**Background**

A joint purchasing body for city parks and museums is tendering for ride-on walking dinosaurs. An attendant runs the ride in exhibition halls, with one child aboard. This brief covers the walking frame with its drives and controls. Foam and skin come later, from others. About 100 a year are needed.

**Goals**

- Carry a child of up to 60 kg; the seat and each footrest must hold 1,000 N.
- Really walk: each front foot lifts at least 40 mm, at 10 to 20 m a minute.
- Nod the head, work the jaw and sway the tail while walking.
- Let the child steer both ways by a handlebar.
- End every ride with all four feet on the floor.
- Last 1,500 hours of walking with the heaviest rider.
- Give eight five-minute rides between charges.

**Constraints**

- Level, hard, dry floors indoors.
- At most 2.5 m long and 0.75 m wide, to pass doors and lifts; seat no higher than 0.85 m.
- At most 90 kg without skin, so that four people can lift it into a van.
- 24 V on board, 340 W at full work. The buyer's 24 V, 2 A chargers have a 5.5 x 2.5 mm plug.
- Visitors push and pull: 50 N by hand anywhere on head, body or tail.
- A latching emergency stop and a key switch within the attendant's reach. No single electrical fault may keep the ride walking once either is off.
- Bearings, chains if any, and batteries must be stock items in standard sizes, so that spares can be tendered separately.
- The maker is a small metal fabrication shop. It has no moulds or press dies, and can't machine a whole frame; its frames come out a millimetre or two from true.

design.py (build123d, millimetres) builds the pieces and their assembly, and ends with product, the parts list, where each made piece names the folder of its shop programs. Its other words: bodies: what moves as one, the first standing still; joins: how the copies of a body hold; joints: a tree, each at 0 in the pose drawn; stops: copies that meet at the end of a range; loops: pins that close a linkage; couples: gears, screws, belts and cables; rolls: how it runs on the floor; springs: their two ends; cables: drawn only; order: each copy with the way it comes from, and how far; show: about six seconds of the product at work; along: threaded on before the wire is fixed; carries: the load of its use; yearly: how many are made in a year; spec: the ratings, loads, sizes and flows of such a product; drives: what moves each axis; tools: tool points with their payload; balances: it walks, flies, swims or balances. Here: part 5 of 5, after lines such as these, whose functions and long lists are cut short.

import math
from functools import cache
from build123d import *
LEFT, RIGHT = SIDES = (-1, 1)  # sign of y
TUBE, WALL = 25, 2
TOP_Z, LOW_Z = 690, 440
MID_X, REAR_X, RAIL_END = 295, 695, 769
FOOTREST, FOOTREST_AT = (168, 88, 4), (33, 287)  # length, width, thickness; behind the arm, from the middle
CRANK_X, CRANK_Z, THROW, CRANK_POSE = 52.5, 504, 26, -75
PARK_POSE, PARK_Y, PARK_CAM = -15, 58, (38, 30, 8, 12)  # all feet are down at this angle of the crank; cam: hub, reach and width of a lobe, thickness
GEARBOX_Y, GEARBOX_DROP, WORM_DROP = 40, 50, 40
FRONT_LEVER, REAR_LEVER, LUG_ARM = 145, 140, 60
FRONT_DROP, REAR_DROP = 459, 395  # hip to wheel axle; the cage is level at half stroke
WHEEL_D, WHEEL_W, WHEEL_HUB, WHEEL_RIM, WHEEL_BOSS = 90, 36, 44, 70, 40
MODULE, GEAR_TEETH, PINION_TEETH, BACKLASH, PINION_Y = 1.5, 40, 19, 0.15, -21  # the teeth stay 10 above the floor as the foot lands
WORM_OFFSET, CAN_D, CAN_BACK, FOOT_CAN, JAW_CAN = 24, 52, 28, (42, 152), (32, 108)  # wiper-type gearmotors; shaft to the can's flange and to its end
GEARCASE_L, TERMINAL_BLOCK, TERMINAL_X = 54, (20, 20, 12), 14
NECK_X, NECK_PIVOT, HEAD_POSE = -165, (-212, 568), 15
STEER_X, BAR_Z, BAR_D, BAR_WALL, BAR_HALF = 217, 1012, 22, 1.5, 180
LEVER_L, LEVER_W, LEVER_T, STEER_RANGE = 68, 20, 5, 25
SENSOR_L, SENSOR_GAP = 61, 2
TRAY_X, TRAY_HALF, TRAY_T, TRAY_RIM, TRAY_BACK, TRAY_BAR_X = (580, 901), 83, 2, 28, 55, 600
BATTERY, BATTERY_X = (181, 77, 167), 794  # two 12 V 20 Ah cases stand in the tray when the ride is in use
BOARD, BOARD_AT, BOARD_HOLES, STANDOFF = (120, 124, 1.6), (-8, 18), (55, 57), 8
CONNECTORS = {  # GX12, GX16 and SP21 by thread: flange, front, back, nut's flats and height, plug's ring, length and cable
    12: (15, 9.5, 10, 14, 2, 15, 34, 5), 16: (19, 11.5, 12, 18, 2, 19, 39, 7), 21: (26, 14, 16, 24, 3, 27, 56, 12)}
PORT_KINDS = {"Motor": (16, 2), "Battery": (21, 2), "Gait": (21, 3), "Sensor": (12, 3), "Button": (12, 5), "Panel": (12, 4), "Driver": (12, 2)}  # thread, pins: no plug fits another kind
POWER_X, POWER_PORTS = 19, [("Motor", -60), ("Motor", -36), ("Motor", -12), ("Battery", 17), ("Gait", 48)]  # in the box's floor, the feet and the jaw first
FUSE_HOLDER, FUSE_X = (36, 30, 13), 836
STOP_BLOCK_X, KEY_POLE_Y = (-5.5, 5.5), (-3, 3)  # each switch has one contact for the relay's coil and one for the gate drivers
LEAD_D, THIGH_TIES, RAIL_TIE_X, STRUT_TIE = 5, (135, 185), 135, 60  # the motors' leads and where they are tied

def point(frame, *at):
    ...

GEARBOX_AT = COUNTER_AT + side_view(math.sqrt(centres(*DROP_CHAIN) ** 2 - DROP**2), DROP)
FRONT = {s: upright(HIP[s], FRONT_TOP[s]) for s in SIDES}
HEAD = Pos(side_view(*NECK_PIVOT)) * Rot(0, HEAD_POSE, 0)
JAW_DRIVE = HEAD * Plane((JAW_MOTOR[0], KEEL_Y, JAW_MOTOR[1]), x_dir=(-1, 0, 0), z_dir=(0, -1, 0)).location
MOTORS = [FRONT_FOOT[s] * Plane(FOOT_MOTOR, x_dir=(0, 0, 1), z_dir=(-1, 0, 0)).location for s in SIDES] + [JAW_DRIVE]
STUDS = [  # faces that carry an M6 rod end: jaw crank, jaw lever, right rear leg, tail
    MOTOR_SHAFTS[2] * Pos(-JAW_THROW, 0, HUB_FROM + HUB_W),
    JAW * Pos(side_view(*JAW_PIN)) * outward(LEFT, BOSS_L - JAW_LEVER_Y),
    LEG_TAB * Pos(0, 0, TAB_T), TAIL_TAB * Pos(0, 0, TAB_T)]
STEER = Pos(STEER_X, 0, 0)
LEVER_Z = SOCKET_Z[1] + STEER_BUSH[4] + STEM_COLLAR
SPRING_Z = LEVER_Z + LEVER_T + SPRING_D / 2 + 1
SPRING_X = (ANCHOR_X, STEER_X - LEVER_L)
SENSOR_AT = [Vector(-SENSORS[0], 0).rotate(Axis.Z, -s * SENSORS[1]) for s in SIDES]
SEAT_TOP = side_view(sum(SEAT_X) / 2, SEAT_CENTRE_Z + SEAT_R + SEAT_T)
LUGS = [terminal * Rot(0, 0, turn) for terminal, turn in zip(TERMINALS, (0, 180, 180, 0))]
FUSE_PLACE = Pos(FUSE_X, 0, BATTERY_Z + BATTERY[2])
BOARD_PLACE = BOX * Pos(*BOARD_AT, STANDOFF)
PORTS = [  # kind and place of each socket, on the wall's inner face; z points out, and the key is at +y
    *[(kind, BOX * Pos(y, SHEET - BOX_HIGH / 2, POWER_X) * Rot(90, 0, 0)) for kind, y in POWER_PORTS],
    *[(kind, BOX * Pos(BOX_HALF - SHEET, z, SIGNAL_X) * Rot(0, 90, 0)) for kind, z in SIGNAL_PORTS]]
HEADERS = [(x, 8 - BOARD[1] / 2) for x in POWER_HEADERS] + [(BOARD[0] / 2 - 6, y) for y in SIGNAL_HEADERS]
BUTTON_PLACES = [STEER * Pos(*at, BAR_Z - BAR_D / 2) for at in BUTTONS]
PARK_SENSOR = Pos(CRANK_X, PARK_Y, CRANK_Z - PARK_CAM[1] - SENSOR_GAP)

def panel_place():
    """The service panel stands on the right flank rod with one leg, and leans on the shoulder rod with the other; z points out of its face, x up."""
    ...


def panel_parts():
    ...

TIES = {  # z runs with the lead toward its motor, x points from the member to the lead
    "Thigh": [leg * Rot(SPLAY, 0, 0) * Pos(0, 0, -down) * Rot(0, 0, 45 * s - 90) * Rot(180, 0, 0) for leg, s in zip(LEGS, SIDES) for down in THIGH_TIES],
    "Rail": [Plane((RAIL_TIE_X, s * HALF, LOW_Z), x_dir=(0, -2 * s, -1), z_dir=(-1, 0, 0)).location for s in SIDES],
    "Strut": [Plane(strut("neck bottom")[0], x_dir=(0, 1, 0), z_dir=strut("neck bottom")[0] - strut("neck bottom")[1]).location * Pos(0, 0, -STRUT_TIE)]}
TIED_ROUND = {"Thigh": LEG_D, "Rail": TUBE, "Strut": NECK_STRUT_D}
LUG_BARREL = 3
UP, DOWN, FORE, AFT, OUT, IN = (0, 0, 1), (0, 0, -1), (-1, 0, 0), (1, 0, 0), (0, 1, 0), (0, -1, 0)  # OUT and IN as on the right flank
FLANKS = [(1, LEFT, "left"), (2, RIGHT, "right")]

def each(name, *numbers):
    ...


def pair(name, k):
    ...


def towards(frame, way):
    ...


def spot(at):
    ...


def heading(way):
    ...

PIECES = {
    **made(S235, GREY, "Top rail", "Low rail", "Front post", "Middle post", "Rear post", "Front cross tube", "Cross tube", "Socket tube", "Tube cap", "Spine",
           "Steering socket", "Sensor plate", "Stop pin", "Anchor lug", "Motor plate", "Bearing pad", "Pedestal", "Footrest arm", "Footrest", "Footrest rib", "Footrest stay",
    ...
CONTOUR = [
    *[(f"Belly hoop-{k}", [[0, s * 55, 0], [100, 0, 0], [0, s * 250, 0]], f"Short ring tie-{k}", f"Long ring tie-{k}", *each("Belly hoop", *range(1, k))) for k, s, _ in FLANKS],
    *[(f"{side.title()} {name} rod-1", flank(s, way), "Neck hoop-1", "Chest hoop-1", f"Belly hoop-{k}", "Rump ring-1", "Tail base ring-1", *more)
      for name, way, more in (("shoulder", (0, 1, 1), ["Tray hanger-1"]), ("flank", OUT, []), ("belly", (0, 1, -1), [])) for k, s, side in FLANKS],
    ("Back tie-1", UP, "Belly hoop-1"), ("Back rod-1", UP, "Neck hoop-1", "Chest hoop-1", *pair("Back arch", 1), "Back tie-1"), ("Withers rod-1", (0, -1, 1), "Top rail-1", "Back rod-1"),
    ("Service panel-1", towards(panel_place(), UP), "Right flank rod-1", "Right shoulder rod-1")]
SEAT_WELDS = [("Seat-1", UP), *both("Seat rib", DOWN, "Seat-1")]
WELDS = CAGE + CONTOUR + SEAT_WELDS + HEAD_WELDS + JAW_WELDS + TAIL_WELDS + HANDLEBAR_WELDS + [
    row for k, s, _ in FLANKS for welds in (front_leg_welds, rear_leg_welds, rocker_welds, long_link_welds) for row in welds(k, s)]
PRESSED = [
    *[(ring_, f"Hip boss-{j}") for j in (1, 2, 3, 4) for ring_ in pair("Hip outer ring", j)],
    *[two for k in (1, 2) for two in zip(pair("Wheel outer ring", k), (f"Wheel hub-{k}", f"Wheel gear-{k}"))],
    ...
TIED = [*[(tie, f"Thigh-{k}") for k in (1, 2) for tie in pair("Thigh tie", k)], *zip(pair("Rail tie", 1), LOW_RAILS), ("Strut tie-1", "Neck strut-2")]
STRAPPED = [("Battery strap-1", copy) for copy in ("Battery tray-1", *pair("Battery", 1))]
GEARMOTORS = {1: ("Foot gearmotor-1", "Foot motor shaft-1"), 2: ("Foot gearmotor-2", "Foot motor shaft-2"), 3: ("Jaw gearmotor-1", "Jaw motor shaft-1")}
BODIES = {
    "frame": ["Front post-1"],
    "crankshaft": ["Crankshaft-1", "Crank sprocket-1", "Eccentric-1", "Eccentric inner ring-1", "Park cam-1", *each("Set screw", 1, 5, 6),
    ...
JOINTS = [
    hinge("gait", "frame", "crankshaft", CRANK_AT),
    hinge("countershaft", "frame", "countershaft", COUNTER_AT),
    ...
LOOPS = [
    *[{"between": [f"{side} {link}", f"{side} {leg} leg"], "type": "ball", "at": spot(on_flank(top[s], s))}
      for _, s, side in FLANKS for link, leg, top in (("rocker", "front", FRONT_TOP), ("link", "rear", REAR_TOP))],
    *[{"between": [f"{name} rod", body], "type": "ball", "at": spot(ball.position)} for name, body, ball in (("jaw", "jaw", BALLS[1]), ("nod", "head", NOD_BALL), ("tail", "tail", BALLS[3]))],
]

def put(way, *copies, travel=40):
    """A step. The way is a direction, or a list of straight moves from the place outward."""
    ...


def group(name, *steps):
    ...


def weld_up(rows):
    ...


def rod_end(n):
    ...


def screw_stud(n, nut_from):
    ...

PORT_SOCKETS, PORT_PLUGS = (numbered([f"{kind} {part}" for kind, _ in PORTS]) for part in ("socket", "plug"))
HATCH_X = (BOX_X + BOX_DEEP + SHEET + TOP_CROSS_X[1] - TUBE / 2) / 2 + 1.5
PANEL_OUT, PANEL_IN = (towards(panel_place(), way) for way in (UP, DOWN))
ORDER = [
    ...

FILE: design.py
    group("tail rod", put(UP, "Tail rod-1"), *rod_end(3), *rod_end(4)), put(UP, "@tail rod", travel=20), *screw_stud(3, towards(STUDS[2], IN)), *screw_stud(4, OUT),
    *weld_up(CONTOUR),  # with the earth clamp on the cage, so that no welding current passes a bearing; then all but the handlebar is sprayed grey
    put(PANEL_OUT, "Emergency stop-1", "Emergency stop head-1", travel=60), put(PANEL_IN, "Emergency stop nut-1", travel=20),
    put([towards(panel_place(), (0, 0, -60)), [-130, 0, 0], [0, 0, 250]], "Emergency stop contacts-1"),
    put(PANEL_OUT, "Key switch-1", "Charging socket-1"), put(PANEL_IN, "Key switch nut-1", "Socket nut-8", travel=30),

    # Board, lid and batteries go in and come out through the opening under the seat.
    put([[45, 0, 0], [0, 0, 250]], "Relay board-1"), put([[45, 0, 0], [0, 0, 250]], *each("Board screw", 1, 2, 3, 4)),
    put([[32, 0, 0], [0, 0, 280]], "Box lid-1"), put(IN, *pair("Lid screw", 1)), put(OUT, *pair("Lid screw", 2)),
    *[put([[0, 0, 10], [-100, 0, 0], [0, 0, TRAY_RIM - 10], [HATCH_X - BATTERY_X + 100, 0, 0], [0, 0, 300]], battery) for battery in pair("Battery", 1)], {"put": ["Battery strap-1"], "in_place": "wound"},
    put([[0, 0, 12], [HATCH_X - FUSE_X, 0, 0], [0, 0, 200]], "Fuse link-1"), put([[0, 0, 10], [-60, 0, 0], [0, 0, 130]], *each("Ring lug", 1, 2, 3, 4)),
    *[put(UP, *each(name, 5, 6, 7, 8), travel=130) for name in ("Spring washer", "Screw M5")],
    put(DOWN, *PORT_PLUGS[:len(POWER_PORTS)]), *[put([[0, 34, 0], [0, 0, -260]], plug) for plug in reversed(PORT_PLUGS[len(POWER_PORTS):])],
    {"put": [tie for tie, _ in TIED], "in_place": "tied"}, put(IN, "Bar plug-1"), put(OUT, "Bar plug-2"),
    group("seat", *weld_up(SEAT_WELDS)), put(UP, "@seat", travel=60),
    put([[-45, 0, 0], [0, 0, 100]], *pair("Seat screw", 1)), put([[14, 0, 0], [0, 0, 100]], *pair("Seat screw", 2)),
]


# ---------------------------------------------------------------- cables

def cable(d, finish, *stations):
    """A station is a body and a point, and the direction there if it isn't the mean of the two runs that meet."""
    points = [Vector(station[1]) for station in stations]
    runs = [(b - a).normalized() for a, b in zip(points, points[1:])]
    ways = [a + b for a, b in zip(runs[:1] + runs, runs + runs[-1:])]
    return {"d": d, "finish": finish, "through": [[body, spot(at), heading(Vector(given[0] if given else way).normalized())] for (body, at, *given), way in zip(stations, ways)]}


def on(body, frame, *points):
    return [(body, point(frame, *at)) for at in points]


def in_cage(*points):
    return on("frame", Location(), *points)


def from_plug(n):
    kind, place = PORTS[n - 1]
    length = CONNECTORS[PORT_KINDS[kind][0]][6]
    return [("frame", point(place, 0, 0, z), towards(place, UP)) for z in (length - 8, length + 3)]


def pigtail(n):
    """From the back of socket n to its header on the relay board."""
    kind, place = PORTS[n - 1]
    back, inward = CONNECTORS[PORT_KINDS[kind][0]][2], towards(place, DOWN)
    return [("frame", point(place, 0, 0, -back), inward), ("frame", point(BOARD_PLACE, *HEADERS[n - 1], BOARD[2] + 4), inward)]


def at_tie(body, name, n):
    tie = TIES[name][n - 1]
    return body, point(tie, (TIED_ROUND[name] + LEAD_D) / 2, 0, 0), towards(tie, UP)


def into_lug(n):
    return [("frame", point(LUGS[n - 1], -back, 0, LUG_BARREL), towards(LUGS[n - 1], AFT)) for back in (32, 12)]


def fuse_lead(n, s):
    return [("frame", point(FUSE_PLACE, -FUSE_HOLDER[0] / 2, s * 7, FUSE_HOLDER[2] / 2), FORE), *in_cage((780, s * 22, FUSE_PLACE.position.Z + 14)), *into_lug(n)]


def foot_lead(k, s, side):
    leg, motor, y = f"{side} front leg", MOTORS[k - 1], PORTS[k - 1][1].position.Y
    behind = -GEARCASE_L - TERMINAL_BLOCK[2] / 2
    return [*from_plug(k), ("frame", (494, y + s * 10, 421), (-1, s * 0.4, 0)), *in_cage((430, y / 2 + s * 50, 414), (370, s * 81, 440), (315, s * 81, 458), (262, s * 78, 450), (190, s * 83, 434)),
            at_tie("frame", "Rail", k), ("frame", (62, s * 96, 408), (-0.3, s, -0.1)),  # the bow between the two ties is free, and is the hip's slack
            at_tie(leg, "Thigh", 2 * k - 1), at_tie(leg, "Thigh", 2 * k),
            *on(leg, motor, (168, WORM_OFFSET - s * 32, -18), (115, WORM_OFFSET - s * 24, -52), (70, 12 - s * 10, behind - 4)),
            (leg, point(motor, TERMINAL_X + TERMINAL_BLOCK[0] / 2, 0, behind), towards(FRONT[s], DOWN))]


def turn_forward(n):
    return [*from_plug(n), ("frame", (492, 140, PORTS[n - 1][1].position.Z), FORE)]


def sensor_lead(n, s):
    tail = STEER.position + SENSOR_AT[(s + 1) // 2] + Vector(0, 0, LEVER_Z - SENSOR_GAP - SENSOR_L)
    return [*turn_forward(n), *in_cage((300, 122, 578 + 3 * s), (235, 85, 585 + 3 * s)), ("frame", tail - Vector(0, 0, 25), UP), ("frame", tail, UP)]


def button_lead(n, *rest):
    z, x = PORTS[n - 1][1].position.Z, 462 + 12 * (n - 9)
    return [*from_plug(n), ("frame", (x + 26, 141, z + 18), (-0.7, 0, 1)), *in_cage((x, 134, 698)), ("frame", (x - 4, 92, 716), (-0.2, -1, 0)), *rest]


def jumper(body, a, b, drop):
    """A loop between the tags behind two switches of one panel."""
    return [(body, a.position, towards(a, DOWN)), (body, (point(a, 0, 0, -drop) + point(b, 0, 0, -drop)) / 2), (body, b.position, towards(b, UP))]


BLACK, TRUNK = "black rubber", "#6f7880 plastic"
BATTERY_FORK = ("frame", (585, -15, 590), (0.4, 0.3, 1))  # the battery cable's sheath ends here
BUTTON_TAGS = [place * Pos(0, 0, -23) for place in BUTTON_PLACES]
KEY_TAGS = [panel_parts()[1] * Pos(0, y, -27) for y in KEY_POLE_Y]
JACK_TAGS = panel_parts()[2] * Pos(0, 0, -18.5)
STOP_TAGS = [panel_parts()[0] * Pos(x, 0, -40) * Rot(90 * s, 0, 0) * Pos(0, 0, -19) for x in STOP_BLOCK_X for s in SIDES]  # front and rear end of each contact block
# Supply: two 12 V 20 Ah batteries, joined in series by a 30 A in-line fuse, 24 V, by the battery plug (2 x 4 mm2) to a 25 A blade fuse on the relay board;
#   14 A at full work. Starts are ramped and limited to 27 A; relay, plugs and wires are rated for 30 A.
# Control supply: 24 V, 0.1 A, behind a 3 A fuse, then in two circuits, each through its own contacts of key switch and emergency stop on the service panel.
#   One feeds only the coil of the main relay K1; its lead also carries the charger's current (4 x 0.5 mm2). The other feeds the gate drivers, the sensors
#   and the controller's 5 V, 20 mA (2 x 0.5 mm2). Key or emergency stop thus opens K1 and also takes the gate drive from all bridges,
#   and a short in one circuit leaves the other cut.
#   K1 closes and opens with the bridges off, and the controller won't start if it finds the contact shut beforehand.
#   The 2 A charger feeds in behind the same fuse; its plug opens the jack's break contact, which cuts K1's coil and holds the controller in reset.
# Motors: three full bridges of 35 A, 60 V transistors, each with a shunt, pulsed at 4 kHz by gate drivers with 0.5 us of dead time. The worms hold: there is no brake and no encoder.
#   Gait, 8 A: limit 18 A, 10 A fuse, 2 x 1.5 mm2. Feet, 2 A each: limit 6 A together, a 3 A fuse each. Jaw, 2 A: limit 3 A, 3 A fuse. Each of these by 2 x 0.75 mm2.
#   The limits hold a foot to 12 and the jaw's crank to 4.5 N m. Half a second at its limit switches a bridge off; a jaw that meets its limit turns back at once.
# Controller: a ride begins only on a fresh press of start, and the controller's clock ends it after 5 or 8 minutes, or sooner on a flat battery.
#   Reverse runs the gait backward at half speed while it is held. The timer and the normally closed stop button end the ride at the park sensor's next signal,
#   within a second; the same signal eases the speed as the weight changes feet.
#   Steering works only during a started ride, where a sensor counts after 0.3 s. A latch on the board holds the feet's bridge off until start is pressed;
#   the stop button drops it at once, whatever the controller does, and so does the end of the ride. A pull on the bar of a parked ride moves nothing.
# Sensors: 3 x 0.25 mm2 each. Buttons: two leads, 3 x 0.5 mm2 to start and reverse and 2 x 0.5 mm2 to stop.
# Inside the cage every lead is tied to the tubes that it passes; only the ties at the hips and the neck are drawn
CABLES = [
    cable(11, BLACK, *from_plug(4), ("frame", (541, -14, 390), (0.6, -0.8, 0)), ("frame", (563, -45, 431), UP), BATTERY_FORK),
    cable(4.2, BLACK, BATTERY_FORK, *in_cage((632, -40, 642)), *into_lug(1)), cable(4.2, "red rubber", BATTERY_FORK, *in_cage((632, 40, 642)), *into_lug(4)),
    cable(4.2, "red rubber", *fuse_lead(2, LEFT)), cable(4.2, "red rubber", *fuse_lead(3, RIGHT)),
    *[cable(LEAD_D, TRUNK, *foot_lead(*row)) for row in FLANKS],
    cable(LEAD_D, TRUNK, *from_plug(3), ("frame", (496, -2, 420), (-1, 0.5, 0)), *in_cage((428, 50, 416), (372, 80, 448), (315, 81, 464), (230, 72, 456), (150, 62, 442), (100, 30, 432), (45, 22, 440), (-8, 22, 459)),
          at_tie("frame", "Strut", 1), ("frame", (NECK_X + 12, 20, 503), (-1, 0.2, 0.3)),
          ("head", point(HEAD, -12, 30, -40), towards(HEAD, (-0.6, 0.5, 0.7))), *on("head", JAW_DRIVE, (-26, 12, -GEARCASE_L - 8)),
          ("head", point(JAW_DRIVE, TERMINAL_X - TERMINAL_BLOCK[0] / 2, 0, -GEARCASE_L - TERMINAL_BLOCK[2] / 2), towards(HEAD, FORE))),
    cable(7.5, TRUNK, *from_plug(5), ("frame", (493, 54, 401), (-1, 0.2, 0)), ("frame", (469, 62, 431), UP), *in_cage((470, 80, 500), (438, 110, 570)), ("frame", (398, 116, 606), (-1, 0, 0.3)),
          ("frame", GEARBOX_AT + Vector(-62, GEARBOX_Y + 44, -WORM_DROP), IN)),
    cable(4, TRUNK, *turn_forward(6), *in_cage((440, 100, 492), (380, 81, 476), (315, 81, 470), (230, 66, 456), (130, 60, 400)), ("frame", (CRANK_X + 22, PARK_Y, 388), FORE),
          ("frame", point(PARK_SENSOR, 0, 0, -SENSOR_L), UP)),
    cable(4, TRUNK, *sensor_lead(7, LEFT)), cable(4, TRUNK, *sensor_lead(8, RIGHT)),
    cable(5, BLACK, *button_lead(9, *in_cage((400, 32, 716)), ("frame", (310, 2, 716), (-1, -0.2, 0.2)),
                                 *on("handlebar", STEER, (22, -4, 790), (8, -17, 832), (-17, -6, 872), (-8, 17, 910), (15, 8, 950), (17, -12, BAR_Z), (0, -18, BAR_Z + 17), (-17, -24, BAR_Z), (-17, -28, 965)),
                                 ("handlebar", point(STEER, 4, -36, 945), (1, -0.4, 0)), ("handlebar", BUTTON_TAGS[0].position, UP))),
    cable(5, BLACK, *button_lead(10, ("frame", (452, 48, 724), (-0.4, -1, 0.1)), ("frame", (410, -15, 752), (-1, -0.7, 0.7)), ("handlebar", BUTTON_TAGS[1].position, UP))),
    cable(3, BLACK, *jumper("handlebar", BUTTON_TAGS[0], BUTTON_TAGS[2], 13)),
    cable(5, TRUNK, *from_plug(11), ("frame", (538, 140, 620), AFT), *in_cage((695, 122, 633), (770, 110, 624)), ("frame", STOP_TAGS[0].position, towards(STOP_TAGS[0], UP))),
    cable(5, TRUNK, *from_plug(12), ("frame", (538, 140, 640), AFT), *in_cage((695, 122, 645), (770, 108, 636)), ("frame", STOP_TAGS[2].position, towards(STOP_TAGS[2], UP))),
    cable(3, BLACK, *jumper("frame", STOP_TAGS[1], KEY_TAGS[0], 22)), cable(3, BLACK, *jumper("frame", STOP_TAGS[3], KEY_TAGS[1], 28)),
    cable(3, BLACK, *jumper("frame", KEY_TAGS[0], JACK_TAGS, 14)),
    *[cable(5 if kind in ("Battery", "Gait") else 3, BLACK, *pigtail(n)) for n, (kind, _) in enumerate(PORTS, 1)],
]

GEAR_RATIO = GEAR_TEETH / PINION_TEETH
GAIT_SPEED, FOOT_SPEED, JAW_SPEED = 187, 113, 240  # degrees a second
STRIDE = 4 * THROW * (WHEEL_D / 2 + FRONT_DROP + FRONT_LEVER) / FRONT_LEVER  # two steps to a turn of the crank
STEP_AT = (MID_X + FOOTREST_AT[0] + FOOTREST[0] / 2 - 25, -FOOTREST_AT[1], LOW_Z - TUBE / 2 + FOOTREST[2])  # the ball of a foot, as the rider climbs up


def ride(*stages):
    show, time, wheels, bar = [], 0, 0, 0
    for seconds, to in stages:
        time, wheels, bar = time + seconds, wheels + (to == bar) * to / STEER_RANGE * FOOT_SPEED * seconds, to
        move = {"gait": -GAIT_SPEED * time, "roll": STRIDE * GAIT_SPEED * time / 360, "jaw motor": JAW_SPEED * time, "steering": bar, "left front wheel": wheels, "right front wheel": wheels}
        show.append({"move": {joint: round(value) for joint, value in move.items()}, "seconds": seconds, "steady": True})
    return show

product = {
    "name": "Ride-on walking dinosaur frame",
    "yearly": 100,
    "pieces": PIECES,
    "bodies": BODIES,
    "joins": [*([copy, other, "weld"] for copy, _, *onto in WELDS for other in onto), *([*two, "press"] for two in PRESSED),
              *([*two, "tie"] for two in TIED + STRAPPED), ["Snout pad-1", "Snout loop-1", "glue"],
              *([f"Wheel tyre-{k}", f"Wheel hub-{k}", "glue"] for k in (1, 2)), *([crank, "Crankshaft-1", "clamp"] for crank in pair("Crank", 1)),
              *(["Fuse link-1", battery, "rests"] for battery in pair("Battery", 1))],
    "joints": JOINTS,
    "loops": LOOPS,
    "stops": [{"joint": "steering", "at": -s * STEER_RANGE, "between": ["Steering lever-1", f"Stop pin-{k}"]} for k, s, _ in FLANKS],
    "couples": [
        {"follows": "countershaft", "drive": "gait", "between": ["Sprocket-1", "Crank sprocket-1"], "belt": "Long chain-1"},
        {"follows": "gait motor", "drive": "countershaft", "between": ["Motor sprocket-1", "Large sprocket-1"], "belt": "Drop chain-1"},
        *[{"follows": f"{side} foot motor", "drive": f"{side} front wheel", "ratio": -GEAR_RATIO, "between": [f"Pinion-{k}", f"Wheel gear-{k}"]} for k, _, side in FLANKS]],
    "springs": [{"copy": "Centring spring-1", "from": ["frame", spot((SPRING_X[0], 0, SPRING_Z))], "to": ["handlebar", spot((SPRING_X[1], 0, SPRING_Z))]}],
    "drives": [
        {"joint": "gait", "by": ["Gait gearbox-1", "Gait shaft-1"], "rated": 27, "peak": 60, "speed": GAIT_SPEED, "brake": False},
        *[{"joint": f"{side} front wheel", "by": list(GEARMOTORS[k]), "rated": 8, "peak": 25, "speed": FOOT_SPEED, "brake": False} for k, _, side in FLANKS],
        {"joint": "jaw motor", "by": list(GEARMOTORS[3]), "rated": 3, "peak": 9, "speed": JAW_SPEED, "brake": False}],
    "tools": [{"on": "Seat-1", "at": spot(SEAT_TOP), "payload_kg": 60}],
    "balances": True,
    "rolls": {"along": list(FORE), "wheels": [[f"{side} rear wheel", f"Wheel tread-{k}"] for k, _, side in FLANKS]},
    "carries": [{"on": ["Seat-1"], "newtons": 1000}, {"on": ["Footrest-1"], "newtons": 1000}],
    "cables": CABLES,
    "order": ORDER,
    "show": ride((1.5, 0), (0.4, STEER_RANGE), (1.5, STEER_RANGE), (0.8, -STEER_RANGE), (1.5, -STEER_RANGE), (0.4, 0)),
    "spec": {"grams": 68000, "volts": 24, "watts": 340,
             "loads": [{"on": "Footrest-1", "newtons": 1000, "way": list(DOWN), "at": spot(STEP_AT)}]},
}
